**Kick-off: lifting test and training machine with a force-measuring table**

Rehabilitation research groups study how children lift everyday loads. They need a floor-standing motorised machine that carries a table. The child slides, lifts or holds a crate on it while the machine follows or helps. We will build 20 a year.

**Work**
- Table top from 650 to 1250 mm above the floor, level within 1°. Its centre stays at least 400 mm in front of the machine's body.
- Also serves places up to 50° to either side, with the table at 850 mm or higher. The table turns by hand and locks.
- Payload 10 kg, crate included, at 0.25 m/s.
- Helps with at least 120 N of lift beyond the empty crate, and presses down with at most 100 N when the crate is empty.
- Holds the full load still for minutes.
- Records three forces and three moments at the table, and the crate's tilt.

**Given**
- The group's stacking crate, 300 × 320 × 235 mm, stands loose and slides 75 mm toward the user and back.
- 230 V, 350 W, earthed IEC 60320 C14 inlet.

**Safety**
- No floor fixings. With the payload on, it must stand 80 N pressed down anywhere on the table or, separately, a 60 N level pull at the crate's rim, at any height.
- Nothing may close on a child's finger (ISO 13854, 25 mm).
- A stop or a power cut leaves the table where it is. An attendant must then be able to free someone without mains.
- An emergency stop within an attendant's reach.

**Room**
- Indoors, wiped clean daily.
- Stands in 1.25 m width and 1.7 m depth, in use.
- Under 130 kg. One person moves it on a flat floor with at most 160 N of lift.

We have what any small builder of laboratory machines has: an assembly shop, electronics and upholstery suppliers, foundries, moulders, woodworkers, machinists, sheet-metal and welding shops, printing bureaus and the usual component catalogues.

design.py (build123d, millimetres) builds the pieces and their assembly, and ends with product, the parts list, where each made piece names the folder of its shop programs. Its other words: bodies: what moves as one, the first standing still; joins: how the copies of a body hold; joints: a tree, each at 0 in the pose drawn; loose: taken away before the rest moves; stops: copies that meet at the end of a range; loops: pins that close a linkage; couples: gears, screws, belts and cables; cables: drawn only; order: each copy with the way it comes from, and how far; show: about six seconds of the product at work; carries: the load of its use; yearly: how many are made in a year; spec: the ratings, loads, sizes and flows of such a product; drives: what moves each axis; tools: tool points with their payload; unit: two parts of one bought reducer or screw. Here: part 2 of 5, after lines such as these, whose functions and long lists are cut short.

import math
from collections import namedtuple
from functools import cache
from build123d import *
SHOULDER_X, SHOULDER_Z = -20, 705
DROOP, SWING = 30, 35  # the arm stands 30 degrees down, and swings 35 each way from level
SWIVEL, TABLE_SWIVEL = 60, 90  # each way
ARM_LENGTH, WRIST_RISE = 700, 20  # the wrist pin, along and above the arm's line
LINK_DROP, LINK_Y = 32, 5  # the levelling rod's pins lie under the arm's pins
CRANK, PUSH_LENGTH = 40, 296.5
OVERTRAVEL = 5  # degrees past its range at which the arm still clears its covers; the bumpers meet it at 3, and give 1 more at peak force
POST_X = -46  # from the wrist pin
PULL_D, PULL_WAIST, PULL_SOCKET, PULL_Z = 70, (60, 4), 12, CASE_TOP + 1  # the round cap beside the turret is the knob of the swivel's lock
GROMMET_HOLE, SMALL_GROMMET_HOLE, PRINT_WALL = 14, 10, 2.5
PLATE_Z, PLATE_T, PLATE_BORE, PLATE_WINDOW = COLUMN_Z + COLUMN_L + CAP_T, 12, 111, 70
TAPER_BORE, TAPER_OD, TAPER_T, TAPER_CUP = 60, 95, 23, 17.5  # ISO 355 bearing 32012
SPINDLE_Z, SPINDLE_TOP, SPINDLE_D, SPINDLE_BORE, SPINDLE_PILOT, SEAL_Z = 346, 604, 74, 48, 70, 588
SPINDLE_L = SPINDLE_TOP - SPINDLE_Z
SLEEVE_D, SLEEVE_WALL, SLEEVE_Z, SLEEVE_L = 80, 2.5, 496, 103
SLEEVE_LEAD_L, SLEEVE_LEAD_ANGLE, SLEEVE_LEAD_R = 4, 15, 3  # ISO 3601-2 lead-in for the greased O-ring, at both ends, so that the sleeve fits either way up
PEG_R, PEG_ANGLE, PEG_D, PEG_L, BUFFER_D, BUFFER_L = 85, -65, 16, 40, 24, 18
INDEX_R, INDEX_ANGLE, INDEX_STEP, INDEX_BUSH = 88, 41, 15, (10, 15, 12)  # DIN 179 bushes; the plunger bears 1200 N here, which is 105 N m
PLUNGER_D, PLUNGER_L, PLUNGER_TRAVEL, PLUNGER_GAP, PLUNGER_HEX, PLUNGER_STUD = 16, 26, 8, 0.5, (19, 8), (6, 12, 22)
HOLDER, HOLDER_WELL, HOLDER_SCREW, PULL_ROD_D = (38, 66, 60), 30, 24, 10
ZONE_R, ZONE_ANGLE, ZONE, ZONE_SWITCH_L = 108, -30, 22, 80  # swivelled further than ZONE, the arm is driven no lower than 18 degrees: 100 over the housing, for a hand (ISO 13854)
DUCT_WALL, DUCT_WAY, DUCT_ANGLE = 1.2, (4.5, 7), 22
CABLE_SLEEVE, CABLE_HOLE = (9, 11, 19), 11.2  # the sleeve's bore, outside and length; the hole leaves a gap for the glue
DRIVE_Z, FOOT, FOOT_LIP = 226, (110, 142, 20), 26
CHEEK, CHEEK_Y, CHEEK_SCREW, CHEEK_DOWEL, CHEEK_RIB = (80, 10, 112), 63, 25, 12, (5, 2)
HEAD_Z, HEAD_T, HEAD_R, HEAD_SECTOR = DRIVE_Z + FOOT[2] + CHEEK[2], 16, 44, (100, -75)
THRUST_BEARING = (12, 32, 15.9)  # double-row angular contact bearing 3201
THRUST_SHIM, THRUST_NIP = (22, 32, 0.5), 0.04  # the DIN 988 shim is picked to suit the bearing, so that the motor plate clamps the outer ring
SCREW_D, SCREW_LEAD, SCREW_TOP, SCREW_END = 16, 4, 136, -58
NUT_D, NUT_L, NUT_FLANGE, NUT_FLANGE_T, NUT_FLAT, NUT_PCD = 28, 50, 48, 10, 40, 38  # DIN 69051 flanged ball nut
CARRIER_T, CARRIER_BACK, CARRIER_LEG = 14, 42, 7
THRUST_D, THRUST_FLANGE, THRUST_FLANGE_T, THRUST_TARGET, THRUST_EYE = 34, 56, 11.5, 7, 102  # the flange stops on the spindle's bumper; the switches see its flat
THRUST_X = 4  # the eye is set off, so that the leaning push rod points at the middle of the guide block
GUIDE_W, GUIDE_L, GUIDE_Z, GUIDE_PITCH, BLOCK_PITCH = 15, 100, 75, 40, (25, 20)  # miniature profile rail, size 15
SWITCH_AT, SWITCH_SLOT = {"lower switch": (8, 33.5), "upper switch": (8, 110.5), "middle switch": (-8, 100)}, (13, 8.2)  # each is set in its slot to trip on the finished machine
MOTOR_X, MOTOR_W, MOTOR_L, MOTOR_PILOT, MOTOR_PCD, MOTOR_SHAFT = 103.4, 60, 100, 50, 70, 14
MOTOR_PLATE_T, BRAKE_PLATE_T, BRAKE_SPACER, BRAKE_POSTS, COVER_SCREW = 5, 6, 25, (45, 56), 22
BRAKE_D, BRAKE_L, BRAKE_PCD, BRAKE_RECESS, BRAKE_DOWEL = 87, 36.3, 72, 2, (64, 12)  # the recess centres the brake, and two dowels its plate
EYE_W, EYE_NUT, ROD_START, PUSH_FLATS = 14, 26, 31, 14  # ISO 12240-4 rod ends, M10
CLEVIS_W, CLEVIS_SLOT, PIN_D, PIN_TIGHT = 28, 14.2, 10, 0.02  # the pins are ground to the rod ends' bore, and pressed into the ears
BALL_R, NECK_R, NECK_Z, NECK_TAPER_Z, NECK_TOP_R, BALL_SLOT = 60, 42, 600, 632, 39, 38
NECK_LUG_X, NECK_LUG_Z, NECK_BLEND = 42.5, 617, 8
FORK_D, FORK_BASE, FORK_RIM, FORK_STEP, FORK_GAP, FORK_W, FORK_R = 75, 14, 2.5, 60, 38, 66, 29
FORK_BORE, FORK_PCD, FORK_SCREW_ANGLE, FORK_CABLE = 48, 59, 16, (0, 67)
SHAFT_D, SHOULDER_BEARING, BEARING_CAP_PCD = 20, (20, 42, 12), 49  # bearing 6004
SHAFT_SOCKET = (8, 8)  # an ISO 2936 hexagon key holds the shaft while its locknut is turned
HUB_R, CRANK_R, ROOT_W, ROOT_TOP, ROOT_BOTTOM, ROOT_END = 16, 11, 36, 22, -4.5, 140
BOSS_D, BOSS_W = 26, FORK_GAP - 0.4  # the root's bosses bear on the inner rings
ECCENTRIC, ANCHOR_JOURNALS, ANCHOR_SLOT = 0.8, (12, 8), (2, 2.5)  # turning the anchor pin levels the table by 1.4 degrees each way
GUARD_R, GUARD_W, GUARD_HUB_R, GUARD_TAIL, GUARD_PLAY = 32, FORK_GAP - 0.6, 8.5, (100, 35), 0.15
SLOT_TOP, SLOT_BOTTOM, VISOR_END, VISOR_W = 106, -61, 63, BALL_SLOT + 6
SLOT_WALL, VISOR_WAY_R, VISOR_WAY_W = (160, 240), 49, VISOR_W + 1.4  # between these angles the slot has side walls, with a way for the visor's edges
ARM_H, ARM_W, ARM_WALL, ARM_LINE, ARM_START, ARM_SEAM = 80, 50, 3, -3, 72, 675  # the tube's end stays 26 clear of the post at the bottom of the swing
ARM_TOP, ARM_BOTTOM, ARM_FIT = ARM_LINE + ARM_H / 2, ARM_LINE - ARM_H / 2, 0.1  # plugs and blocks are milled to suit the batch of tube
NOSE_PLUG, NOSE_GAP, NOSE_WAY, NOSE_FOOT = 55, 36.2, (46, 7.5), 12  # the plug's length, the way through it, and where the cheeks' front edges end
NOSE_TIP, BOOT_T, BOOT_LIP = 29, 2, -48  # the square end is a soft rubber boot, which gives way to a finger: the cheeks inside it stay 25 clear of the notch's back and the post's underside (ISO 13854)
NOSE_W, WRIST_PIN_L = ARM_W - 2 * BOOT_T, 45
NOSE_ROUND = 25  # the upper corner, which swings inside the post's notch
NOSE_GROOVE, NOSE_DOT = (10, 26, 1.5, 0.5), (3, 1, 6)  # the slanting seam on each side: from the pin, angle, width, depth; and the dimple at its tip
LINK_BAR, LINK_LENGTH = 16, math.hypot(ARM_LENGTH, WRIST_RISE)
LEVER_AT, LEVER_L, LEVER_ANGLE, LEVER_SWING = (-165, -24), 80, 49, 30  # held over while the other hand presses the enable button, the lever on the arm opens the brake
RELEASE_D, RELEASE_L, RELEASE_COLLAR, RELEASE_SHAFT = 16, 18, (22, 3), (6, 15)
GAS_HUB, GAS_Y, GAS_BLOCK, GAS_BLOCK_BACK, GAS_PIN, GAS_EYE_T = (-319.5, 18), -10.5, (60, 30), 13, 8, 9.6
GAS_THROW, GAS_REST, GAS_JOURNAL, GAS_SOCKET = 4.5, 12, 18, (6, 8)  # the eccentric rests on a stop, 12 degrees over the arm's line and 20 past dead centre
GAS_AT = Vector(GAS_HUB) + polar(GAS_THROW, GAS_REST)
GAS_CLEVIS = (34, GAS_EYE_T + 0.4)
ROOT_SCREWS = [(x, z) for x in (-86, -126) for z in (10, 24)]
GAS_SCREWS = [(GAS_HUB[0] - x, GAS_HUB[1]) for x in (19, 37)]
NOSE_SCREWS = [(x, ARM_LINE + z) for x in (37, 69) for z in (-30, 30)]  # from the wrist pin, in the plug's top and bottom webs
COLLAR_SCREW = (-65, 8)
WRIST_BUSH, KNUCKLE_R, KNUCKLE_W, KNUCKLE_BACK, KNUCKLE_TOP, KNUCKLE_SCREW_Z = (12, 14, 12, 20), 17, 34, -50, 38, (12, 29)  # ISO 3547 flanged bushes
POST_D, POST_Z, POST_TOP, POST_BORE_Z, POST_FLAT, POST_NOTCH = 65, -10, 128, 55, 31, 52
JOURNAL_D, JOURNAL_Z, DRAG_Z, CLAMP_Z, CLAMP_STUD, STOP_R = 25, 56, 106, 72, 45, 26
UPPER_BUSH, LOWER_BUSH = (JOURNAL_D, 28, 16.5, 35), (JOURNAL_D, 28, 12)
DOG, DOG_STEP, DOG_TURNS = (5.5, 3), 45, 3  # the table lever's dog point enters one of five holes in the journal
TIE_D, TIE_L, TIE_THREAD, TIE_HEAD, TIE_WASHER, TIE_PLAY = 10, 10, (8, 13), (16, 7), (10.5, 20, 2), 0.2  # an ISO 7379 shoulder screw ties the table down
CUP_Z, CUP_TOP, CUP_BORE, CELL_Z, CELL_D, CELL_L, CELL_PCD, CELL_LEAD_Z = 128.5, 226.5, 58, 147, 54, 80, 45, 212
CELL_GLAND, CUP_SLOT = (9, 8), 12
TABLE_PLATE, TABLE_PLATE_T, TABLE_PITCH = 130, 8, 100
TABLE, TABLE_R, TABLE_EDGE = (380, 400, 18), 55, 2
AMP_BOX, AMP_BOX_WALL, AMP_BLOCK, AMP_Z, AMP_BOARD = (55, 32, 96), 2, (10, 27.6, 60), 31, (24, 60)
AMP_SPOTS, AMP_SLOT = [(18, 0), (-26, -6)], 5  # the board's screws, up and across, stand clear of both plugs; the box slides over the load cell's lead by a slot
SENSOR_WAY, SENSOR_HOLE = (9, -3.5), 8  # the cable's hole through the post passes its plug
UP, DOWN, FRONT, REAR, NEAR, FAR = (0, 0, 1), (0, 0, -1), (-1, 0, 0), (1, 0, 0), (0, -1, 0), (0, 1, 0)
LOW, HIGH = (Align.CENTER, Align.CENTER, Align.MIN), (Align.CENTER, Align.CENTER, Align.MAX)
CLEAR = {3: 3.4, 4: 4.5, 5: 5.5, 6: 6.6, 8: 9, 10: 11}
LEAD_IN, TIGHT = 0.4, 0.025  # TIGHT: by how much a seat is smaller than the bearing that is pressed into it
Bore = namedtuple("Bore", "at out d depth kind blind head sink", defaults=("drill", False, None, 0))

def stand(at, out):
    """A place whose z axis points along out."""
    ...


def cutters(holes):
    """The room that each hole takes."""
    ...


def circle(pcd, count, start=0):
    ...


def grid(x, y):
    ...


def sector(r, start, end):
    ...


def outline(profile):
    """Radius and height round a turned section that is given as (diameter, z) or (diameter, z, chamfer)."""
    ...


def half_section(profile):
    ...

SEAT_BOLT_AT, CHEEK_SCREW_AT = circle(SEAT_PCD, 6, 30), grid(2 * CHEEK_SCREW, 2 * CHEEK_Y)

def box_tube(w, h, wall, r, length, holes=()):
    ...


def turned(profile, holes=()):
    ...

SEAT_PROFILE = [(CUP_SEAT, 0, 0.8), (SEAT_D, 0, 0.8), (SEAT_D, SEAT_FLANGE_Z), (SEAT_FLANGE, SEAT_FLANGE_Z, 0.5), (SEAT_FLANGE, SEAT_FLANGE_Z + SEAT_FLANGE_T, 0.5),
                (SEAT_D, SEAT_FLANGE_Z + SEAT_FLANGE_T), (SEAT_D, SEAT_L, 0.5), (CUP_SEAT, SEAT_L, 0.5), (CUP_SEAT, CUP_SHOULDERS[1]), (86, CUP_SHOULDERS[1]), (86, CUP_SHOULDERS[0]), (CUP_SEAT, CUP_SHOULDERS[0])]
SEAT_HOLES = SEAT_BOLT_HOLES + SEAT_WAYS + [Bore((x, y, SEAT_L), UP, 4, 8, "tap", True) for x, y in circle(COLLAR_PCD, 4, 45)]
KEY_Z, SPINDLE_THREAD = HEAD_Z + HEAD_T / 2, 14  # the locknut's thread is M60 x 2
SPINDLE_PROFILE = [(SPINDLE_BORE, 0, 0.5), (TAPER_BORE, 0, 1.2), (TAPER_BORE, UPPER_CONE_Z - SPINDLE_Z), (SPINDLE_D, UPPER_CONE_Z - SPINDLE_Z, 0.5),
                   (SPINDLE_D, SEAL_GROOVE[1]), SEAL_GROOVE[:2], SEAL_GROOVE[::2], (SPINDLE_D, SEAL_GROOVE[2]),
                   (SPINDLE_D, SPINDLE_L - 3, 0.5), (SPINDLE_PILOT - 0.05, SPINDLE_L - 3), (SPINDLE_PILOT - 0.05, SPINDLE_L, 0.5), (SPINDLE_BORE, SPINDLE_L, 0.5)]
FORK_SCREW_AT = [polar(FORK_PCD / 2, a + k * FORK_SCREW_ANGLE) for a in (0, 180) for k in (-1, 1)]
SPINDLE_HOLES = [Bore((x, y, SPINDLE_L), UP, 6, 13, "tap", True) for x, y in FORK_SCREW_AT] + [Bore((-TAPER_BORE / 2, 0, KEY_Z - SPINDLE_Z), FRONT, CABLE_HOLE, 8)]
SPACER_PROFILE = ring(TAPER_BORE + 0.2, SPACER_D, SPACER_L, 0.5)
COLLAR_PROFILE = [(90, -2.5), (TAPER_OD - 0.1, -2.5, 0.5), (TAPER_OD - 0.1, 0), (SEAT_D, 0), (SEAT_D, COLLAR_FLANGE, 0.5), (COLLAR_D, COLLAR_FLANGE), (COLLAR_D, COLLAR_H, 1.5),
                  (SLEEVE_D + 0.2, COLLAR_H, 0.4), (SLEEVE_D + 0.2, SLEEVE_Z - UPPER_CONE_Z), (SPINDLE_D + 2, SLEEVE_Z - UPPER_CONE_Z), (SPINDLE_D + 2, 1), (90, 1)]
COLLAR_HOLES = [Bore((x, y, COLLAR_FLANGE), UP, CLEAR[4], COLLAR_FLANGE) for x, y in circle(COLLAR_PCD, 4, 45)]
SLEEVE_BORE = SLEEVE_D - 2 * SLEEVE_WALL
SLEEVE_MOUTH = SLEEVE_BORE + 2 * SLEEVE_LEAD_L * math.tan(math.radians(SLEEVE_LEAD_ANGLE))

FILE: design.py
SLEEVE_PROFILE = [(SLEEVE_MOUTH, 0), (SLEEVE_D, 0), (SLEEVE_D, SLEEVE_L), (SLEEVE_MOUTH, SLEEVE_L), (SLEEVE_BORE, SLEEVE_L - SLEEVE_LEAD_L), (SLEEVE_BORE, SLEEVE_LEAD_L)]
PEG_PROFILE = [(0, 0), (PEG_D, 0, 0.5), (PEG_D, PEG_L, 1), (0, PEG_L)]
PEG_HOLES = [Bore((0, 0, 0), DOWN, 8, 25, "tap", True)]
PLUNGER_Z = HEAD_Z + HEAD_T + PLUNGER_GAP + PLUNGER_L  # the face that the plunger's hexagon seats on
HOLDER_FLOOR = PLUNGER_Z - PLATE_Z + HOLDER[2]
HOLDER_HOLES = [Bore((0, 0, HOLDER_FLOOR), UP, PLUNGER_D, HOLDER_FLOOR, "tap")] + [Bore((0, y, HOLDER[2]), UP, 8, 16, "tap", True) for y in (-HOLDER_SCREW, HOLDER_SCREW)]
PULL_ROD_Z = PLUNGER_Z + PLUNGER_STUD[1]
PULL_ROD_L = PULL_Z + PULL_SOCKET - PULL_ROD_Z
PULL_ROD_PROFILE = [(0, 0), (PULL_ROD_D, 0, 0.5), (PULL_ROD_D, PULL_ROD_L, 0.5), (0, PULL_ROD_L)]
PULL_ROD_HOLES = [Bore((0, 0, 0), DOWN, PLUNGER_STUD[0], 13, "tap", True)]
DUCT_L = SPINDLE_TOP - HEAD_Z - 4  # it ends under the fork, which bears on the spindle alone


def make_bearing_seat():
    return turned(SEAT_PROFILE, SEAT_HOLES)


def make_spindle():
    with BuildPart() as spindle:
        revolve(half_section(SPINDLE_PROFILE), Axis.Z)
        with BuildSketch(Plane.YZ.offset(TAPER_BORE / 2 - 3.5)), Locations((0, KEY_Z - SPINDLE_Z)):  # DIN 6885 keyway, 6 x 6
            SlotOverall(14, 6, rotation=90)
        extrude(amount=6, mode=Mode.SUBTRACT)
        add(cutters(SPINDLE_HOLES), mode=Mode.SUBTRACT)
    return spindle.part


def make_bearing_spacer():
    return turned(SPACER_PROFILE)


def make_turret_collar():
    return turned(COLLAR_PROFILE, COLLAR_HOLES)


def make_turret_sleeve():
    with BuildPart() as sleeve:
        with BuildSketch(Plane.XZ) as wall:
            Polygon(*outline(SLEEVE_PROFILE), align=None)
            fillet(wall.vertices().group_by(Axis.X)[0], SLEEVE_LEAD_R)  # where the lead-ins meet the bore
        revolve(axis=Axis.Z)
    return sleeve.part


@cache
def make_stop_peg():
    return turned(PEG_PROFILE, PEG_HOLES)


def make_plunger_holder():
    with BuildPart() as holder:
        with BuildSketch():
            RectangleRounded(*HOLDER[:2], 8)
        extrude(amount=HOLDER[2])
        with Locations((0, 0, HOLDER_FLOOR)):  # room for a socket spanner
            Cylinder(HOLDER_WELL / 2, HOLDER[2], align=LOW, mode=Mode.SUBTRACT)
        add(cutters(HOLDER_HOLES), mode=Mode.SUBTRACT)
    return holder.part


def make_pull_rod():
    return turned(PULL_ROD_PROFILE, PULL_ROD_HOLES)


def make_cable_duct():
    """A channel that is bonded into the spindle's bore, and keeps the arm's cable off the thrust tube."""
    r, (deep, wide) = SPINDLE_BORE / 2 - 0.05, DUCT_WAY
    with BuildPart() as duct:
        with BuildSketch():
            add(sector(r, 180 - DUCT_ANGLE, 180 + DUCT_ANGLE))
            Circle(r - deep - DUCT_WALL, mode=Mode.SUBTRACT)
        extrude(amount=DUCT_L)
        with BuildSketch(Plane.XY.offset(2 * DUCT_WALL)), Locations((-r, 0)):
            RectangleRounded(2 * deep, wide, 2)
        extrude(amount=SPINDLE_L, mode=Mode.SUBTRACT)
    return duct.part


# ================================================================ shoulder drive
CHEEK_DOWEL_AT, BRAKE_DOWEL_AT = [(x, CHEEK_Y) for x in (-CHEEK_DOWEL, CHEEK_DOWEL)], [(0, y) for y in (-BRAKE_DOWEL[0], BRAKE_DOWEL[0])]
BRAKE_POST_AT, COVER_SCREW_AT = grid(2 * BRAKE_POSTS[0], 2 * BRAKE_POSTS[1]), grid(2 * COVER_SCREW, 2 * COVER_SCREW)
HEAD_SCREW_HOLES = [Bore((x, y, HEAD_T), UP, CLEAR[6], HEAD_T, head=(11, 7)) for x, y in CHEEK_SCREW_AT]
HEAD_PEG_HOLE = Bore((*polar(PEG_R, PEG_ANGLE), 0), DOWN, CLEAR[8], HEAD_T, head=(14, 8.5))
HEAD_CABLE_HOLE = Bore((-HEAD_R, 0, HEAD_T / 2), FRONT, CABLE_HOLE, HEAD_R - TAPER_BORE / 2 + 1)
INDEX_HOLES = [Bore((*polar(INDEX_R, INDEX_ANGLE + a), HEAD_T), UP, INDEX_BUSH[1] - 0.02, HEAD_T, "ream") for a in range(-SWIVEL, SWIVEL + 1, INDEX_STEP)]
HEAD_TIE_HOLE = Bore((62, 0, HEAD_T), UP, 5, HEAD_T)  # a cable tie takes the pull of the swivel's loop
HEAD_HOLES = HEAD_SCREW_HOLES + INDEX_HOLES + [HEAD_PEG_HOLE, HEAD_TIE_HOLE, HEAD_CABLE_HOLE, Bore((0, 0, HEAD_T), UP, TAPER_BORE + 0.05, HEAD_T, "bore")] + [
    Bore((x, y, 0), DOWN, 5.03, 9, "ream", True) for x, y in CHEEK_DOWEL_AT]
HEAD_KEYWAY = (6, TAPER_BORE / 2 + 2.8)
FOOT_SCREW_HOLES = [Bore((x, y, 0), DOWN, CLEAR[6], FOOT[2], head=(11, 7)) for x, y in CHEEK_SCREW_AT]
FOOT_HOLES = FOOT_SCREW_HOLES + [Bore((0, 0, 0), DOWN, THRUST_BEARING[1], THRUST_BEARING[2] + THRUST_SHIM[2] - THRUST_NIP, "bore", True)] + [
    Bore((x, y, 0), DOWN, 5, FOOT[2], "tap") for x, y in BRAKE_POST_AT + COVER_SCREW_AT] + [
    Bore((x, y, FOOT[2]), UP, 5.03, 9, "ream", True) for x, y in CHEEK_DOWEL_AT] + [Bore((x, y, 0), DOWN, 5.98, BRAKE_DOWEL[1] + 1, "ream", True) for x, y in BRAKE_DOWEL_AT]
CHEEK_HOLES = [Bore((x, 0, z), out, 6, 14, "tap", True) for x in (-CHEEK_SCREW, CHEEK_SCREW) for z, out in ((0, DOWN), (CHEEK[2], UP))]
CHEEK_DOWEL_HOLES = [Bore((x, 0, z), out, 4.98, 10, "ream", True) for z, out in ((0, DOWN), (CHEEK[2], UP)) for x, _ in CHEEK_DOWEL_AT]
GUIDE_HOLES = CHEEK_HOLES + CHEEK_DOWEL_HOLES + [Bore((0, -CHEEK[1] / 2, GUIDE_Z - FOOT[2] + k * GUIDE_PITCH), NEAR, 3, CHEEK[1], "tap") for k in (-1, 0, 1)]
MOTOR_SCREW_AT = [(MOTOR_X + x, y) for x, y in circle(MOTOR_PCD, 4, 45)]
MOTOR_PLATE_SCREW_HOLES = [Bore((x, y, 0), DOWN, CLEAR[5], MOTOR_PLATE_T) for x, y in COVER_SCREW_AT]
MOTOR_PLATE_HOLES = MOTOR_PLATE_SCREW_HOLES + [Bore((x, y, 0), DOWN, d, MOTOR_PLATE_T) for d, spots in ((CLEAR[5], BRAKE_POST_AT), (7, BRAKE_DOWEL_AT)) for x, y in spots]
BRAKE_BLANK_T = BRAKE_RECESS + BRAKE_PLATE_T
BRAKE_POST_HOLES = [Bore((x, y, 0), DOWN, CLEAR[5], BRAKE_BLANK_T) for x, y in BRAKE_POST_AT]
BRAKE_SEAT = Bore((0, 0, 0), DOWN, BRAKE_D + 0.05, BRAKE_RECESS, "bore", True)
BRAKE_PLATE_HOLES = BRAKE_POST_HOLES + [Bore((x, y, BRAKE_RECESS), DOWN, 4, BRAKE_PLATE_T, "tap") for x, y in circle(BRAKE_PCD, 3, 90)] + [
    Bore((x, y, 0), DOWN, 6.03, BRAKE_BLANK_T, "ream") for x, y in BRAKE_DOWEL_AT]
NUT_SCREW_AT = [polar(NUT_PCD / 2, a) for a in (0, 45, 135, 180, 225, 315)]
CARRIER_SCREW_HOLES = [Bore((x, CARRIER_BACK - CARRIER_LEG, CARRIER_T / 2 + z), NEAR, CLEAR[3], CARRIER_LEG) for x, z in grid(*BLOCK_PITCH)]
CARRIER_HOLES = [Bore((x, CARRIER_BACK, CARRIER_T / 2 + z), FAR, CLEAR[3], CARRIER_LEG) for x, z in grid(*BLOCK_PITCH)] + [
    Bore((0, 0, CARRIER_T), UP, NUT_D + 0.05, CARRIER_T, "bore")] + [Bore((x, y, CARRIER_T), UP, CLEAR[5], CARRIER_T) for x, y in NUT_SCREW_AT]
THRUST_PROFILE = [(NUT_D + 0.1, 0, 0.5), (THRUST_FLANGE, 0, 0.5), (THRUST_FLANGE, THRUST_FLANGE_T, 0.5), (THRUST_D, THRUST_FLANGE_T), (THRUST_D, THRUST_EYE + 13, 2), (0, THRUST_EYE + 13),
                  (0, 82), (SCREW_D + 4, 82), (SCREW_D + 4, 27), (NUT_D + 0.1, 27)]
THRUST_HOLES = [Bore((x, y, 0), DOWN, 5, 7.2, "tap", True) for x, y in NUT_SCREW_AT] + [Bore((THRUST_X, -CLEVIS_W / 2, THRUST_EYE), NEAR, PIN_D - PIN_TIGHT, CLEVIS_W, "ream")]
PUSH_BAR = PUSH_LENGTH - 2 * ROD_START
PUSH_HOLES = [Bore((0, 0, z), out, 10, 22, "tap", True) for z, out in ((0, DOWN), (PUSH_BAR, UP))]
CLIP_GROOVES = [(9.6, 2 - 0.1, 3), (9.6, CLEVIS_W + 3, CLEVIS_W + 4.1)]  # DIN 471, for a shaft of 10


def pin_profile(outside):
    return [(0, 0), (outside, 0, 0.5), *[p for d, a, b in CLIP_GROOVES for p in ((outside, a), (d, a), (d, b), (outside, b))], (outside, CLEVIS_W + 6, 0.5), (0, CLEVIS_W + 6)]


def make_drive_head():
    r, start = HEAD_SECTOR
    end = math.degrees(math.acos(-HEAD_R / r))
    with BuildPart() as head:
        with BuildSketch() as plan:
            Rectangle(2 * HEAD_R, FOOT[1])
            add(sector(r, start, end))  # for the stop peg and the index bushes
            Polygon((0, 0), polar(r, end), (-HEAD_R, 0), align=None)
            add(sector(ZONE_R + 7, ZONE_ANGLE - ZONE, ZONE_ANGLE + ZONE))  # the zone switch sees this lobe
            fillet([v for v in plan.vertices() if Vector(v).length < ZONE_R], 7.5)
            fillet([v for v in plan.vertices() if Vector(v).length > ZONE_R + 6], 3)
        extrude(amount=HEAD_T)
        add(cutters(HEAD_HOLES), mode=Mode.SUBTRACT)
        Box(HEAD_KEYWAY[1], HEAD_KEYWAY[0], HEAD_T, align=(Align.MIN, Align.CENTER, Align.MIN), mode=Mode.SUBTRACT)
    return head.part


def make_drive_foot():
    with BuildPart() as foot:
        with BuildSketch():
            RectangleRounded(*FOOT[:2], 8)
            Circle(FOOT_LIP / 2, mode=Mode.SUBTRACT)
        extrude(amount=FOOT[2])
        add(cutters(FOOT_HOLES), mode=Mode.SUBTRACT)
    return foot.part


def make_guide_cheek():
    with BuildPart() as cheek:
        Box(*CHEEK, align=LOW)
        with Locations((GUIDE_W / 2, -CHEEK[1] / 2, 0)):  # the rail is screwed down against this rib
            Box(*CHEEK_RIB, CHEEK[2], align=(Align.MIN, Align.MAX, Align.MIN))
        add(cutters(GUIDE_HOLES), mode=Mode.SUBTRACT)
    return cheek.part


def make_switch_cheek():
    with BuildPart() as cheek:
        Box(*CHEEK, align=LOW)
        with BuildSketch(Plane.XZ), Locations(*[(x, z - FOOT[2]) for x, z in SWITCH_AT.values()]):
            SlotOverall(*SWITCH_SLOT, rotation=90)
        extrude(amount=CHEEK[1], both=True, mode=Mode.SUBTRACT)
        add(cutters(CHEEK_HOLES), mode=Mode.SUBTRACT)
    return cheek.part


def make_motor_plate():
    x, y, tip = FOOT[0] / 2, FOOT[1] / 2 + 2, MOTOR_X + MOTOR_W / 2 + 5
    with BuildPart() as plate:
        with BuildSketch():
            Polygon((-x, -y), (x, -y), (x + 25, -35), (tip, -35), (tip, 35), (x + 25, 35), (x, y), (-x, y), align=None)
            fillet(vertices(), 8)
            Circle(FOOT_LIP / 2, mode=Mode.SUBTRACT)
            with Locations((MOTOR_X - 1, 0)):  # the motor slides to tension the belt
                SlotCenterToCenter(4, MOTOR_PILOT + 0.4, mode=Mode.SUBTRACT)
            with Locations(*[(a - 1, b) for a, b in MOTOR_SCREW_AT]):
                SlotCenterToCenter(4, CLEAR[5], mode=Mode.SUBTRACT)
        extrude(amount=MOTOR_PLATE_T)
        add(cutters(MOTOR_PLATE_HOLES), mode=Mode.SUBTRACT)
    return plate.part


def make_brake_plate():
    with BuildPart() as plate:
        with BuildSketch():
            RectangleRounded(*FOOT[:2], 14)
            Circle(14, mode=Mode.SUBTRACT)
        extrude(amount=BRAKE_BLANK_T)
        add(cutters([BRAKE_SEAT, *BRAKE_PLATE_HOLES]), mode=Mode.SUBTRACT)
    return plate.part


def make_nut_carrier():
    with BuildPart() as carrier:
        with Locations((0, (CARRIER_BACK - NUT_FLAT / 2) / 2, CARRIER_T / 2)):
            Box(NUT_FLANGE + 2, CARRIER_BACK + NUT_FLAT / 2, CARRIER_T)
        fillet(carrier.edges().filter_by(Axis.Z).group_by(Axis.Y)[0], 6)
        with Locations((0, CARRIER_BACK - CARRIER_LEG / 2, CARRIER_T / 2)):
            Box(NUT_FLANGE + 2, CARRIER_LEG, BLOCK_PITCH[1] + 10)
        add(cutters(CARRIER_HOLES), mode=Mode.SUBTRACT)
    return carrier.part


def make_thrust_tube():
    with BuildPart() as tube:
        revolve(half_section(THRUST_PROFILE), Axis.Z)
        Box(THRUST_FLANGE, NUT_FLAT, 2 * THRUST_EYE, align=LOW, mode=Mode.INTERSECT)
        with Locations((0, -THRUST_D / 2 - 5.2, THRUST_TARGET)):  # this step ends the switch's target
            Box(THRUST_FLANGE, 10, THRUST_FLANGE_T, align=LOW, mode=Mode.SUBTRACT)
        with Locations((0, 0, THRUST_EYE - 16)):
            Box(THRUST_D, CLEVIS_SLOT, 40, align=LOW, mode=Mode.SUBTRACT)
            with GridLocations(0, CLEVIS_W + 10, 1, 2):
                Box(THRUST_D, 10, 40, align=LOW, mode=Mode.SUBTRACT)
        add(cutters(THRUST_HOLES), mode=Mode.SUBTRACT)
    return tube.part


def make_push_rod():
    with BuildPart() as rod:
        with BuildSketch():
            RegularPolygon(PUSH_FLATS / 2, 6, major_radius=False)
        extrude(amount=PUSH_BAR)
        add(cutters(PUSH_HOLES), mode=Mode.SUBTRACT)
    return rod.part


@cache
def make_clevis_pin():
    return turned(pin_profile(PIN_D))


# ================================================================ shoulder
FORK_H = SHOULDER_Z - SPINDLE_TOP
BEARING_CAP_AT = circle(BEARING_CAP_PCD, 3, 90)
FORK_SCREW_HOLES = [Bore((x, y, FORK_BASE), UP, CLEAR[6], FORK_BASE) for x, y in FORK_SCREW_AT]
NECK_SCREW_Z = SPINDLE_TOP + 7
ANCHOR_Z, FORK_T = FORK_H - LINK_DROP - ECCENTRIC, (FORK_W - FORK_GAP) / 2
ANCHOR_LOCK = Bore((0, -(FORK_W - FORK_T) / 2, ANCHOR_Z), REAR, 6, -SHOULDER_X - ANCHOR_JOURNALS[0] / 2 + 1, "tap")
ANCHOR_LOCK_WAY = Bore((15, *ANCHOR_LOCK.at[1:]), REAR, CLEAR[6], 15, blind=True)
FORK_HOLES = [Bore((x, y, 0), DOWN, CLEAR[6], FORK_BASE) for x, y in FORK_SCREW_AT] + [
    Bore((0, 0, -FORK_RIM), DOWN, SPINDLE_PILOT, FORK_RIM, "bore", True),
    Bore((SHOULDER_X, FORK_W / 2, FORK_H), FAR, SHOULDER_BEARING[1], FORK_W, "bore"),
    *[Bore((SHOULDER_X, y, ANCHOR_Z), NEAR, d + 0.02, FORK_T, "ream") for y, d in zip((-FORK_W / 2, FORK_GAP / 2), ANCHOR_JOURNALS)], ANCHOR_LOCK_WAY, ANCHOR_LOCK,
    Bore((FORK_CABLE[0], FORK_W / 2, FORK_CABLE[1]), FAR, 9, FORK_T),
    Bore((0, FORK_D / 2, NECK_SCREW_Z - SPINDLE_TOP), FAR, 4, 8, "tap", True)] + [
    Bore((SHOULDER_X + x, k * FORK_W / 2, FORK_H + z), (0, k, 0), 3, FORK_T, "tap") for k in (-1, 1) for x, z in BEARING_CAP_AT]
BEARING_Y = BOSS_W / 2 + SHOULDER_BEARING[2]  # the bearings' outer faces
CAP_SPIGOT = FORK_W / 2 - BEARING_Y
SHAFT_L, SHAFT_THREAD = 2 * BEARING_Y + 7, 8.5  # the locknut's thread is M20 x 1
SHAFT_PROFILE = [(0, -4), (26, -4, 0.8), (26, 0), (SHAFT_D, 0), (SHAFT_D, SHAFT_L, 0.8), (9, SHAFT_L), (9, SHAFT_L + 3), (6.1, SHAFT_L + 3), (6.1, SHAFT_L), (0, SHAFT_L)]
SHAFT_SOCKET_HOLE = Bore((0, 0, SHAFT_PROFILE[0][1]), DOWN, SHAFT_SOCKET[0], SHAFT_SOCKET[1] + 2, blind=True)
BEARING_CAP_PROFILE = [(36, -CAP_SPIGOT), (SHOULDER_BEARING[1] - 0.1, -CAP_SPIGOT, 0.4), (SHOULDER_BEARING[1] - 0.1, 0), (2 * FORK_R, 0), (2 * FORK_R, 3, 0.5), (36, 3, 0.5)]
ENCODER_CUP_PROFILE = BEARING_CAP_PROFILE[:5] + [(40, 3), (40, 10, 0.5), (12, 10), (12, 6), (36, 6)]
BEARING_CAP_HOLES = [Bore((x, y, 3), UP, CLEAR[3], 3) for x, y in BEARING_CAP_AT]
ENCODER_SPOTS = [(-13, 0), (13, 0)]
ENCODER_CUP_HOLES = BEARING_CAP_HOLES + [Bore((x, y, 10), UP, 3, 4, "tap") for x, y in ENCODER_SPOTS]
ANCHOR_L, ANCHOR_FIT = FORK_W - 0.4, 0.03
ANCHOR_THROW = (FORK_T - 0.2, ANCHOR_L - FORK_T)  # the eccentric lies between the fork's cheeks
ANCHOR_PROFILE = [(0, 0), (ANCHOR_JOURNALS[0] - ANCHOR_FIT, 0, 0.4), (ANCHOR_JOURNALS[0] - ANCHOR_FIT, ANCHOR_THROW[1]), (ANCHOR_JOURNALS[1] - ANCHOR_FIT, ANCHOR_THROW[1]),
                  (ANCHOR_JOURNALS[1] - ANCHOR_FIT, ANCHOR_L, 0.8), (0, ANCHOR_L)]
THROW_PROFILE = [(0, 0), (14, 0), (14, ANCHOR_THROW[0]), (PIN_D - ANCHOR_FIT, ANCHOR_THROW[0]), (PIN_D - ANCHOR_FIT, ANCHOR_THROW[1] - 1), (PIN_D - 0.35, ANCHOR_THROW[1]),
                 (PIN_D - 0.35, ANCHOR_L), (0, ANCHOR_L)]
PLUG_W, PLUG_H = ARM_W - 2 * (ARM_WALL + ARM_FIT), ARM_H - 2 * (ARM_WALL + ARM_FIT)
ROOT_HOLES = [Bore((0, BOSS_W / 2, 0), FAR, SHAFT_D + 0.02, BOSS_W, "bore"), Bore((CRANK, CLEVIS_W / 2, 0), FAR, PIN_D - PIN_TIGHT, CLEVIS_W, "ream"),
              Bore((COLLAR_SCREW[0], ROOT_W / 2, COLLAR_SCREW[1]), FAR, 4, 8, "tap", True)] + [Bore((x, PLUG_W / 2, z), FAR, 6, 15, "tap", True) for x, z in ROOT_SCREWS]


def make_fork():
    with BuildPart() as fork:
        with BuildSketch(Plane.XZ) as side:
            Polygon((-FORK_D, -FORK_RIM), (FORK_D, -FORK_RIM), (FORK_D, 26), (FORK_D / 2, 26), (16, 56), (SHOULDER_X + FORK_R - 0.4, FORK_H + 4), (-33, FORK_H), (-33, 40), (-FORK_D, 10), align=None)
            with Locations((SHOULDER_X, FORK_H)):
                Circle(FORK_R)
            fillet([v for v in side.vertices() if 50 < v.Y < FORK_H - 10], 10)
        extrude(amount=FORK_D / 2 + 1, both=True)
        with BuildPart(mode=Mode.INTERSECT):
            with Locations((0, 0, -FORK_RIM)):
                Cylinder(FORK_D / 2, FORK_STEP + FORK_RIM, align=LOW)
            with Locations((0, 0, FORK_STEP)):
                Box(2 * FORK_D, FORK_W, FORK_H, align=LOW)
        with BuildSketch(Plane.YZ), Locations((0, FORK_BASE + FORK_H)):
            RectangleRounded(FORK_GAP, 2 * FORK_H, 5.5)
        extrude(amount=FORK_D, both=True, mode=Mode.SUBTRACT)
        Cylinder(FORK_BORE / 2, FORK_BASE + 6, align=LOW, mode=Mode.SUBTRACT)
        add(cutters(FORK_HOLES), mode=Mode.SUBTRACT)
    return fork.part

def make_shoulder_shaft():
    with BuildPart() as shaft:
        revolve(half_section(SHAFT_PROFILE), Axis.Z)
        add([*cutters([SHAFT_SOCKET_HOLE]), hexagon(SHAFT_SOCKET[0] + 0.1, SHAFT_SOCKET[1], z=SHAFT_SOCKET_HOLE.at[2])], mode=Mode.SUBTRACT)
    return shaft.part


def make_bearing_cap():
    return turned(BEARING_CAP_PROFILE, BEARING_CAP_HOLES)


def make_encoder_cup():
    return turned(ENCODER_CUP_PROFILE, ENCODER_CUP_HOLES)


def make_anchor_pin():
    """Two journals, and between them the eccentric that carries the gas spring and the levelling rod."""
    with BuildPart() as pin:
        revolve(half_section(ANCHOR_PROFILE), Axis.Z)
        with Locations((0, ECCENTRIC, 0)):
            add(turned(THROW_PROFILE), mode=Mode.INTERSECT)
        Box(2 * ANCHOR_JOURNALS[0], *ANCHOR_SLOT, align=LOW, mode=Mode.SUBTRACT)  # for a screwdriver
    return pin.part


def make_slot_guard():
    """It rides on the levelling rod, which lies along -x. Its drum shuts the ball's slot under the arm, its tail the tube's mouth, and its webs nest the two eyes for the anchor pin."""
    under, (tail, tail_w), nut = -LINK_BAR / 2, GUARD_TAIL, EYE_NUT - 2
    with BuildPart() as guard:
        with BuildSketch(Plane.XZ):
            add(sector(GUARD_R, 190, 270))
            Circle(GUARD_HUB_R)
        extrude(amount=GUARD_W / 2, both=True)
        with Locations((-tail, 0, under)):
            Box(tail - nut, tail_w, PRINT_WALL, align=(Align.MIN, Align.CENTER, Align.MIN))
        with Locations((-tail, LINK_Y, under)):  # flanks that are bonded to the rod
            Box(tail - ROD_START - 2, LINK_BAR + 4, -under, align=(Align.MIN, Align.CENTER, Align.MIN))
        for y, wide in ((GAS_Y, GAS_EYE_T), (LINK_Y, EYE_W)):
            with Locations((0, y, 0)):
                Cylinder(GUARD_R - PRINT_WALL, wide + 2 * GUARD_PLAY, rotation=(90, 0, 0), mode=Mode.SUBTRACT)
        for start, end, wide in ((ROD_START, tail, LINK_BAR + 2 * GUARD_PLAY), (nut, ROD_START + 1, LINK_BAR + 3)):  # room for the rod and for its jam nut
            with Locations((-end, LINK_Y, 0)):
                Box(end - start, wide, LINK_BAR + 4, align=(Align.MIN, Align.CENTER, Align.CENTER), mode=Mode.SUBTRACT)
        Cylinder(PIN_D / 2 + 0.2, GUARD_W, rotation=(90, 0, 0), mode=Mode.SUBTRACT)
    return guard.part


def make_arm_root():
    with BuildPart() as root:
        with BuildSketch(Plane.XZ) as side:
            Circle(HUB_R)
            with Locations((CRANK, 0)):
                Circle(CRANK_R)
            lean = math.degrees(math.acos((HUB_R - CRANK_R) / CRANK))
            hub, eye = polar(HUB_R, lean), polar(CRANK_R, lean)
            Polygon((0, -CRANK_R), (CRANK, -CRANK_R), (CRANK + eye[0], eye[1]), hub, (-30, ROOT_TOP), (-ARM_START, ROOT_TOP), (-ARM_START, ROOT_BOTTOM), (0, ROOT_BOTTOM), align=None)
            fillet([v for v in side.vertices() if 10 < abs(v.X) < HUB_R and v.Y < 0], 7.5)
            with Locations(polar(LINK_DROP, SWING + OVERTRAVEL - 90)):  # the crank clears the levelling rod's eye at the top of the swing
                Circle(EYE_D / 2 + 0.5, mode=Mode.SUBTRACT)
        extrude(amount=ROOT_W / 2, both=True)
        Cylinder(BOSS_D / 2, BOSS_W, rotation=(90, 0, 0))
        with Locations((-(ARM_START + ROOT_END) / 2, 0, ARM_LINE)):
            Box(ROOT_END - ARM_START, PLUG_W, PLUG_H)
        for start, roof in ((ARM_START, ROOT_BOTTOM), (80, 2.5)):  # way for the levelling rod and the gas spring
            with BuildSketch(Plane.XY.offset(roof)), Locations((-start - 50 + 10 * (roof < 0), 0)):
                RectangleRounded(100, ROOT_W + 0.4, 7.5)
            extrude(amount=-ARM_H, mode=Mode.SUBTRACT)
        with BuildSketch(), Locations((HUB_R + 2 + CRANK, 0)):
            RectangleRounded(2 * CRANK, CLEVIS_SLOT, 5.5)
        extrude(amount=ARM_H, both=True, mode=Mode.SUBTRACT)
        with Locations((CRANK + 22, 0, 0)), GridLocations(0, CLEVIS_W + 10, 1, 2):
            Box(2 * CRANK, 10, ARM_H, mode=Mode.SUBTRACT)
        add(cutters(ROOT_HOLES), mode=Mode.SUBTRACT)
    return root.part


@cache
def ball_form(inset):
    """The shoulder's ball on its neck, about the turret's axis at the height of the shoulder."""
    low, knee = NECK_Z - SHOULDER_Z, NECK_TAPER_Z - SHOULDER_Z
    with BuildPart() as form:
        revolve(half_section([(0, low), (2 * (NECK_R - inset), low), (2 * (NECK_R - inset), knee), (2 * (NECK_TOP_R - inset), 0), (0, 0)]), Axis.Z)
        with Locations((SHOULDER_X, 0, 0)):
            Sphere(BALL_R - inset)
        fillet(form.edges().filter_by(GeomType.BSPLINE), NECK_BLEND + inset)
    return form.part


def ball_half(side):
    """One half of the shoulder's cover: side is -1 for the near one, which takes the screws' threads."""
    lug_z = NECK_LUG_Z - SHOULDER_Z
    with BuildPart() as walls:  # beside the slot, from the shell to the fork and the slot guard: they keep fingers out from under the raised arm
        with BuildSketch(Plane.XZ), Locations((SHOULDER_X, 0)):
            add(sector(BALL_R, *SLOT_WALL))
            Circle(FORK_R + 1, mode=Mode.SUBTRACT)
            with Locations((0, -LINK_DROP)):
                Circle(GUARD_R + 1.5, mode=Mode.SUBTRACT)
        extrude(amount=VISOR_WAY_W / 2 + PRINT_WALL, both=True)
        with BuildSketch(Plane.XZ), Locations((SHOULDER_X, 0)):
            Circle(2 * BALL_R)
            Circle(VISOR_WAY_R, mode=Mode.SUBTRACT)
        extrude(amount=VISOR_WAY_W / 2, both=True, mode=Mode.SUBTRACT)
    with BuildPart() as hollow:
        add(ball_form(PRINT_WALL))
        add(walls.part, mode=Mode.SUBTRACT)
    with BuildPart() as half:
        add(ball_form(0))
        with BuildPart() as lugs:
            with Locations((-NECK_LUG_X, 0, lug_z), (NECK_LUG_X, 0, lug_z)):
                Box(8, 26, 26)
            fillet(lugs.edges(), 3.5)
        add(hollow.part, mode=Mode.SUBTRACT)
        with BuildSketch(Plane.XY.offset(SPINDLE_TOP - SHOULDER_Z)):  # land that grips the fork
            Circle(NECK_R - 1)
            Circle(FORK_D / 2, mode=Mode.SUBTRACT)
        extrude(amount=FORK_BASE)
        with BuildSketch(Plane.XZ):  # the arm swings in this slot
            x, z = polar(2 * BALL_R, SLOT_TOP)
            Polygon((SHOULDER_X, 0), (SHOULDER_X + x, z), (-2 * BALL_R, z), (-2 * BALL_R, SLOT_BOTTOM), (SHOULDER_X, SLOT_BOTTOM), align=None)
            with Locations((SHOULDER_X, -LINK_DROP)):  # the slot guard turns in here
                Circle(GUARD_R + 1.5)
        extrude(amount=BALL_SLOT / 2, both=True, mode=Mode.SUBTRACT)
        split(bisect_by=Plane.XZ, keep=Keep.TOP if side < 0 else Keep.BOTTOM)
        if side < 0:
            add(cutters([Bore((x, 0, lug_z), FAR, 2.3, 10) for x in (-NECK_LUG_X, NECK_LUG_X)]), mode=Mode.SUBTRACT)
        else:
            add(cutters(BALL_LUG_HOLES + BALL_NECK_HOLES), mode=Mode.SUBTRACT)
    return half.part


BALL_LUG_HOLES = [Bore((x, 24, NECK_LUG_Z - SHOULDER_Z), FAR, 3.2, 24, head=(6, 20)) for x in (-NECK_LUG_X, NECK_LUG_X)]
BALL_NECK_HOLES = [Bore((0, NECK_R, NECK_SCREW_Z - SHOULDER_Z), FAR, CLEAR[4], 6, head=(8.4, 1))]
ARM_COLLAR_HOLES = [Bore((COLLAR_SCREW[0], ARM_W / 2, COLLAR_SCREW[1]), FAR, CLEAR[4], 8)]


def make_near_ball_half():
    return ball_half(-1)


def make_far_ball_half():
    return ball_half(1)


def make_arm_collar():
    visor, play = BALL_R - PRINT_WALL - 0.7, 0.3
    with BuildPart() as collar:
        with BuildSketch(Plane.YZ.offset(-ARM_START)), Locations((0, ARM_LINE)):
            RectangleRounded(ARM_W, ARM_H, ARM_WALL)
        extrude(amount=ARM_START - 34)
        Sphere(BALL_R + 1, mode=Mode.SUBTRACT)
        Cylinder(BALL_R - 2, ARM_W, rotation=(90, 0, 0), mode=Mode.SUBTRACT)  # the ball's halves slide on sideways
        with Locations(Rot(0, SWING + OVERTRAVEL, 0) * Pos(-SHOULDER_X, 0, 0)):  # it clears the neck at the bottom of its swing
            Cylinder(NECK_R + 1, 2 * BALL_R, align=HIGH, mode=Mode.SUBTRACT)
        with BuildPart():  # the visor that closes the ball's slot
            Sphere(visor, rotation=(90, 0, 0))
            with Locations((-54, 0, ROOT_TOP + 3.5)):
                Box(20, BALL_SLOT - 4, 7)
            Sphere(visor - PRINT_WALL, rotation=(90, 0, 0), mode=Mode.SUBTRACT)
            with BuildSketch(Plane.XZ):
                x, z = polar(2 * BALL_R, VISOR_END)
                Polygon((-ARM_START, 0), (0, 0), (x, z), (-ARM_START, z), align=None)
            extrude(amount=VISOR_W / 2, both=True, mode=Mode.INTERSECT)
        with Locations((0, 0, ROOT_TOP + play)):  # it is open below, so that no lip sweeps over the slot's edge
            Box(3 * ARM_START, ROOT_W + 2 * play, ARM_H, align=HIGH, mode=Mode.SUBTRACT)
            Box(96, ARM_W, ROOT_TOP, align=HIGH, mode=Mode.SUBTRACT)
        with Locations((0, 0, ROOT_BOTTOM)):
            Box(3 * ARM_START, GUARD_W + 4 * play, ARM_H, align=HIGH, mode=Mode.SUBTRACT)
        add(cutters(ARM_COLLAR_HOLES), mode=Mode.SUBTRACT)
    return collar.part


# ================================================================ arm
# The tube is built along z from its shoulder end; its x lies across the arm and its y points up.
def on_tube(x, y, z):
    return -y, z - ARM_LINE, -x - ARM_START


TUBE_ROOT_HOLES, TUBE_GAS_HOLES = ([Bore(on_tube(x, ARM_W / 2, z), FRONT, CLEAR[6], ARM_WALL) for x, z in spots] for spots in (ROOT_SCREWS, GAS_SCREWS))
TUBE_NOSE_HOLES = [Bore(on_tube(x - ARM_LENGTH, ARM_W / 2, z), FRONT, CLEAR[6], ARM_WALL) for x, z in NOSE_SCREWS]
TUBE_KEY_HOLE = Bore(on_tube(GAS_HUB[0], ARM_W / 2, GAS_HUB[1]), FRONT, 8, ARM_WALL)  # a hexagon key reaches the spring pin here
ARM_TUBE_HOLES = TUBE_ROOT_HOLES + TUBE_GAS_HOLES + TUBE_NOSE_HOLES + [TUBE_KEY_HOLE, Bore(on_tube(LEVER_AT[0], -ARM_W / 2, LEVER_AT[1]), REAR, RELEASE_D + 0.25, ARM_WALL)]
LINK_BAR_L = LINK_LENGTH - 2 * ROD_START
LINK_HOLES = [Bore((0, 0, z), out, 10, 22, "tap", True) for z, out in ((0, DOWN), (LINK_BAR_L, UP))]
NOSE_SEAM, NOSE_BOTTOM = ARM_LENGTH - ARM_SEAM, ARM_BOTTOM - WRIST_RISE
NOSE_HOLES = [Bore((0, NOSE_W / 2, 0), FAR, WRIST_BUSH[0] - 0.03, NOSE_W, "ream")] + [Bore((x, PLUG_W / 2, z - WRIST_RISE), FAR, 6, 15, "tap", True) for x, z in NOSE_SCREWS]
NOSE_DOTS = [stand((NOSE_DOT[2] - NOSE_TIP, k * ARM_W / 2, NOSE_BOTTOM + NOSE_DOT[2]), (0, k, 0)) for k in (-1, 1)]
NOSE_GROOVES = [Rot(0, NOSE_GROOVE[1], 0) * Pos(-NOSE_GROOVE[0], k * ARM_W / 2, 0) for k in (-1, 1)]
GAS_EARS = (GAS_Y - GAS_CLEVIS[1] / 2, GAS_Y + GAS_CLEVIS[1] / 2)  # their inner faces
GAS_BLOCK_HOLES = [Bore((0, PLUG_W / 2, 0), FAR, GAS_JOURNAL + 0.02, PLUG_W / 2 - GAS_EARS[1], "ream")] + [Bore((x - GAS_HUB[0], PLUG_W / 2, 0), FAR, 6, 15, "tap", True) for x, z in GAS_SCREWS]
GAS_PIN_L = PLUG_W - 0.4
GAS_CRANK_L = GAS_PIN_L / 2 + GAS_EARS[1]
GAS_PIN_PROFILE = [(0, 0), (GAS_JOURNAL - 0.05, 0), (GAS_JOURNAL - 0.05, GAS_PIN_L, 0.5), (0, GAS_PIN_L)]
GAS_SOCKET_HOLE = Bore((0, 0, GAS_PIN_L), UP, GAS_SOCKET[0], GAS_SOCKET[1] + 2, blind=True)


def make_arm_tube():
    return box_tube(ARM_W, ARM_H, ARM_WALL, ARM_WALL, ARM_SEAM - ARM_START, tuple(ARM_TUBE_HOLES))


def make_levelling_rod():
    with BuildPart() as rod:
        Box(LINK_BAR, LINK_BAR, LINK_BAR_L, align=LOW)
        add(cutters(LINK_HOLES), mode=Mode.SUBTRACT)
    return rod.part


def make_nose():
    """Two cheeks that are round about the pin, on a hollow plug that bears on all four walls of the tube."""
    sole = ARM_LINE - WRIST_RISE - PLUG_H / 2
    tangent = math.degrees(math.atan2(sole, NOSE_FOOT) - math.acos(KNUCKLE_R / math.hypot(sole, NOSE_FOOT)))
    with BuildPart() as nose:
        with BuildSketch(Plane.XZ):
            Circle(KNUCKLE_R)
            Polygon((0, KNUCKLE_R), polar(KNUCKLE_R, tangent), (NOSE_FOOT, sole), (NOSE_SEAM, sole), (NOSE_SEAM, KNUCKLE_R), align=None)
        extrude(amount=NOSE_W / 2, both=True)
        Box(2 * NOSE_SEAM, NOSE_GAP, 2 * ARM_H, mode=Mode.SUBTRACT)
        with BuildSketch(Plane.YZ.offset(NOSE_SEAM)), Locations((0, ARM_LINE - WRIST_RISE)):
            RectangleRounded(PLUG_W, PLUG_H, 1)
            RectangleRounded(NOSE_GAP, *NOSE_WAY, mode=Mode.SUBTRACT)
        extrude(amount=NOSE_PLUG)
        add(cutters(NOSE_HOLES), mode=Mode.SUBTRACT)
    return nose.part


def boot_room():
    """The hollow of the boot, which is open above and toward the tube."""
    with BuildPart() as room:
        with BuildSketch(Plane.YZ.offset(NOSE_SEAM)), Locations((0, NOSE_BOTTOM + BOOT_T)):
            RectangleRounded(NOSE_W, ARM_H, ARM_WALL - BOOT_T, align=(Align.CENTER, Align.MIN))
        extrude(amount=BOOT_T - NOSE_SEAM - NOSE_TIP)
    return room.part


def make_nose_boot():
    """It carries on the tube's outline round the nose, and is bonded to the cheeks."""
    with BuildPart() as boot:
        with BuildSketch(Plane.YZ.offset(NOSE_SEAM)), Locations((0, ARM_LINE - WRIST_RISE)):
            RectangleRounded(ARM_W, ARM_H, ARM_WALL)
        extrude(amount=-NOSE_SEAM - NOSE_TIP)
        with BuildSketch(Plane.XZ) as side:
            with Locations((-NOSE_TIP, ARM_TOP - WRIST_RISE)):
                Rectangle(ARM_H, 2 * ARM_H, align=(Align.MIN, Align.MAX))
            fillet(side.vertices().group_by(Axis.X)[0].sort_by(Axis.Y)[-1], NOSE_ROUND)
        extrude(amount=ARM_W, both=True, mode=Mode.INTERSECT)
        add(boot_room(), mode=Mode.SUBTRACT)
        with Locations((-NOSE_TIP, 0, BOOT_LIP)):  # the knuckle passes over the lip
            Box(4 * BOOT_T, NOSE_W, ARM_H, align=LOW, mode=Mode.SUBTRACT)
        with Locations(*NOSE_GROOVES):
            Box(NOSE_GROOVE[2], 2 * NOSE_GROOVE[3], 2 * ARM_H, mode=Mode.SUBTRACT)
        with Locations(*NOSE_DOTS):
            Cylinder(NOSE_DOT[0] / 2, NOSE_DOT[1], align=HIGH, mode=Mode.SUBTRACT)
    return boot.part


def make_spring_block():
    """About the eccentric's journal."""
    with BuildPart() as block:
        with BuildSketch(Plane.XZ), Locations((GAS_BLOCK_BACK - GAS_BLOCK[0] / 2, 0)):
            RectangleRounded(*GAS_BLOCK, 3)
        extrude(amount=PLUG_W / 2, both=True)
        with Locations((0, GAS_Y, 0)):  # clevis for the gas spring's eye
            Box(*GAS_CLEVIS, 2 * GAS_BLOCK[1], mode=Mode.SUBTRACT)
        with BuildSketch(Plane.XZ.offset(-GAS_Y)) as window:  # the crank swings in here, and stops on its roof
            Circle(GAS_THROW + GAS_PIN / 2 + 0.2)
            with Locations((0, GAS_AT.Y - GAS_HUB[1] + GAS_PIN / 2)):
                Rectangle(GAS_JOURNAL, GAS_JOURNAL, align=(Align.CENTER, Align.MAX), mode=Mode.INTERSECT)
            fillet(window.vertices().group_by(Axis.Y)[-1], 3.5)
        extrude(amount=PLUG_W, mode=Mode.SUBTRACT)
        add(cutters(GAS_BLOCK_HOLES), mode=Mode.SUBTRACT)
    return block.part


def make_spring_pin():
    """A journal with a hexagon socket, and under it the crank that carries the gas spring's eye."""
    with BuildPart() as pin:
        revolve(half_section(GAS_PIN_PROFILE), Axis.Z)
        with BuildSketch():
            Circle(GAS_JOURNAL)
            with Locations((GAS_THROW, 0)):
                Circle(GAS_PIN / 2, mode=Mode.SUBTRACT)
        extrude(amount=GAS_CRANK_L, mode=Mode.SUBTRACT)
        add([*cutters([GAS_SOCKET_HOLE]), hexagon(GAS_SOCKET[0] + 0.1, -GAS_SOCKET[1], z=GAS_PIN_L)], mode=Mode.SUBTRACT)
    return pin.part


# ================================================================ wrist and table
EYE_FACE = LINK_Y - EYE_W / 2
KNUCKLE_HOLES = [Bore((0, KNUCKLE_W / 2, 0), FAR, WRIST_BUSH[1] - 0.02, KNUCKLE_W, "ream"), Bore((0, EYE_FACE, -LINK_DROP), FAR, 10, EYE_FACE + KNUCKLE_W / 2, "tap")] + [
    Bore((KNUCKLE_BACK, 0, z), FRONT, 8, 17, "tap", True) for z in KNUCKLE_SCREW_Z]
BUSH_SEAT, TIE_Z, TIE_WELL = LOWER_BUSH[1] - TIGHT, JOURNAL_Z - TIE_L + TIE_WASHER[2] + TIE_PLAY, TIE_WASHER[1] + 1
POST_PROFILE = [(TIE_WELL, POST_Z), (POST_D, POST_Z, 1), (POST_D, POST_TOP, 0.5), (36, POST_TOP), (36, POST_TOP - 1), (BUSH_SEAT, POST_TOP - 1, 0.5), (BUSH_SEAT, POST_BORE_Z),
                (CLEAR[TIE_D], POST_BORE_Z), (CLEAR[TIE_D], TIE_Z), (TIE_WELL, TIE_Z)]
POST_SCREW_HOLES = [Bore((-POST_FLAT, 0, z), FRONT, CLEAR[8], POST_FLAT + KNUCKLE_BACK - POST_X, head=(14, 11)) for z in KNUCKLE_SCREW_Z]
AMP_SCREW_AT = [(y, 42) for y in (-5, 5)]
POST_HOLES = POST_SCREW_HOLES + [Bore((-POST_FLAT, y, z), FRONT, 4, 8, "tap", True) for y, z in AMP_SCREW_AT] + [
    Bore((-POST_FLAT, *SENSOR_WAY), FRONT, SENSOR_HOLE, POST_FLAT + KNUCKLE_BACK - POST_X), Bore((-POST_FLAT, 0, CLAMP_Z), FRONT, 8, POST_FLAT - 12, "tap"), Bore((POST_D / 2, 0, DRAG_Z), REAR, 6, POST_D / 2 - 12, "tap")]
POST_FLAT_TOP, STOP_SLOT = POST_Z + AMP_BOX[2] - 4, (5.2, 6)
JOURNAL = JOURNAL_D - 0.05
TABLE_SPINDLE_PROFILE = [(0, JOURNAL_Z), (JOURNAL, JOURNAL_Z, 1), (JOURNAL, CUP_Z), (POST_D, CUP_Z, 0.5), (POST_D, CUP_TOP, 0.5), (CUP_BORE, CUP_TOP, 0.5), (CUP_BORE, CELL_Z), (0, CELL_Z)]
CELL_SCREW_AT = circle(CELL_PCD, 4, 45)
CUP_SCREW_HOLES = [Bore((x, y, CUP_Z), DOWN, CLEAR[5], CELL_Z - CUP_Z, sink=11.4) for x, y in CELL_SCREW_AT]
TIE_HOLE = Bore((0, 0, JOURNAL_Z), DOWN, TIE_THREAD[0], TIE_THREAD[1] + 2, "tap", True)
DOG_HOLES = [Bore((*polar(JOURNAL / 2, 180 + a), CLAMP_Z), (*polar(1, 180 + a), 0), DOG[0] + 0.1, DOG[1] + 0.5, blind=True) for a in range(-TABLE_SWIVEL, TABLE_SWIVEL + 1, DOG_STEP)]
TABLE_SPINDLE_HOLES = CUP_SCREW_HOLES + DOG_HOLES + [Bore((STOP_R, 0, CUP_Z), DOWN, 4.98, 11, "ream", True)]
TABLE_CELL_HOLES = [Bore((x, y, TABLE_PLATE_T), UP, CLEAR[5], TABLE_PLATE_T, sink=11.4) for x, y in CELL_SCREW_AT]
TABLE_SCREW_HOLES = [Bore((x, y, 0), DOWN, CLEAR[6], TABLE_PLATE_T) for x, y in grid(TABLE_PITCH, TABLE_PITCH)]
TABLE_HOLES = [Bore((x, y, 0), DOWN, 9, 14, "bore", True, sink=9) for x, y in grid(TABLE_PITCH, TABLE_PITCH)]
AMP_BOSS = 3
AMP_BLOCK_SCREW_HOLES = [Bore((-AMP_BLOCK[0], y, z - AMP_Z), FRONT, CLEAR[4], AMP_BLOCK[0], head=(8, 5)) for y, z in AMP_SCREW_AT]
AMP_BLOCK_HOLES = AMP_BLOCK_SCREW_HOLES + [Bore((-AMP_BLOCK[0] - AMP_BOSS, y, z), FRONT, 3, 6, "tap", True) for z, y in AMP_SPOTS] + [
    Bore((-AMP_BLOCK[0] / 2, AMP_BLOCK[1] / 2, 0), FAR, 4, AMP_BLOCK[1], "tap")]
AMP_BOX_SCREW_HOLES = [Bore((-POST_FLAT - AMP_BLOCK[0] / 2, k * AMP_BOX[1] / 2, AMP_Z), (0, k, 0), CLEAR[4], AMP_BOX_WALL) for k in (-1, 1)]
AMP_GROMMET = Bore((-44, -6.5, POST_Z + AMP_BOX[2]), UP, SMALL_GROMMET_HOLE, AMP_BOX_WALL)


def make_knuckle():
    with BuildPart() as knuckle:
        with BuildSketch(Plane.XZ) as shank:
            Polygon((KNUCKLE_BACK, 2), (0, 2), (0, KNUCKLE_R), (-19, KNUCKLE_R + 3), (-19, KNUCKLE_TOP), (KNUCKLE_BACK, KNUCKLE_TOP), align=None)
            Circle(KNUCKLE_R)
            fillet([v for v in shank.vertices() if -20 < v.X < -10 and 0 < v.Y < 30], 7.5)
        extrude(amount=KNUCKLE_W / 2, both=True)
        with BuildSketch(Plane.XZ.offset(-EYE_FACE)):  # the levelling rod's eye is bolted to this lobe
            with Locations((0, -LINK_DROP)):
                Circle(12)
            Polygon((KNUCKLE_BACK, 4), (KNUCKLE_BACK, POST_Z), (-30, POST_Z), (-9.6, -LINK_DROP - 7.2), (12, -LINK_DROP), (12, 4), align=None)
            Circle(KNUCKLE_R)
            fillet([v for v in vertices() if abs(v.X + 30) < 0.1 or abs(v.X - 12) < 0.1 and -KNUCKLE_R < v.Y < 0], 7.5)
        extrude(amount=KNUCKLE_W / 2 + EYE_FACE)
        add(cutters(KNUCKLE_HOLES), mode=Mode.SUBTRACT)
    return knuckle.part


def make_post():
    with BuildPart() as post:
        revolve(half_section(POST_PROFILE), Axis.Z)
        with BuildSketch(Plane.XY.offset(KNUCKLE_TOP)), Locations((KNUCKLE_BACK - POST_X + POST_D / 2, 0)):  # the knuckle sits and the nose swings here
            RectangleRounded(POST_D, POST_NOTCH, 7.5)
        extrude(amount=-POST_D, mode=Mode.SUBTRACT)
        with Locations((-POST_FLAT - 5, 0, POST_FLAT_TOP)):
            Box(10, POST_D, 2 * POST_D, align=HIGH, mode=Mode.SUBTRACT)
        with BuildSketch(Plane.XY.offset(POST_TOP)):  # the table's stop pin runs here
            SlotArc(CenterArc((0, 0), STOP_R, 0.2 - TABLE_SWIVEL, 2 * TABLE_SWIVEL - 0.4), STOP_SLOT[0])
        extrude(amount=-STOP_SLOT[1], mode=Mode.SUBTRACT)
        add(cutters(POST_HOLES), mode=Mode.SUBTRACT)
    return post.part


def make_table_spindle():
    with BuildPart() as spindle:
        revolve(half_section(TABLE_SPINDLE_PROFILE), Axis.Z)
        with BuildSketch(Plane.YZ), Locations((0, CUP_TOP)):  # the sensor's gland drops into this slot
            SlotCenterToCenter(2 * (CUP_TOP - CELL_LEAD_Z), CUP_SLOT, rotation=90)
        extrude(amount=-POST_D, mode=Mode.SUBTRACT)
        add(cutters([TIE_HOLE, *TABLE_SPINDLE_HOLES]), mode=Mode.SUBTRACT)
    return spindle.part


def make_table_plate():
    with BuildPart() as plate:
        with BuildSketch():
            RectangleRounded(TABLE_PLATE, TABLE_PLATE, 15)
        extrude(amount=TABLE_PLATE_T)
        add(cutters(TABLE_CELL_HOLES + TABLE_SCREW_HOLES), mode=Mode.SUBTRACT)
    return plate.part


def make_table():
    with BuildPart() as table:
        with BuildSketch():
            RectangleRounded(*TABLE[:2], TABLE_R)
        extrude(amount=TABLE[2])
        fillet(table.edges().filter_by(Plane.XY), TABLE_EDGE)
        with Locations(*[stand(h.at, h.out) for h in TABLE_HOLES]):
            Cylinder(TABLE_HOLES[0].d / 2, TABLE_HOLES[0].depth, align=HIGH, mode=Mode.SUBTRACT)
    return table.part


def make_amplifier_block():
    with BuildPart() as block:
        with BuildSketch(Plane.YZ):
            RectangleRounded(*AMP_BLOCK[1:], 2)
        extrude(amount=-AMP_BLOCK[0])
        with BuildSketch(Plane.YZ), Locations(*[(y, z) for z, y in AMP_SPOTS]):
            Circle(3)
        extrude(amount=-AMP_BLOCK[0] - AMP_BOSS)
        add(cutters(AMP_BLOCK_HOLES), mode=Mode.SUBTRACT)
    return block.part
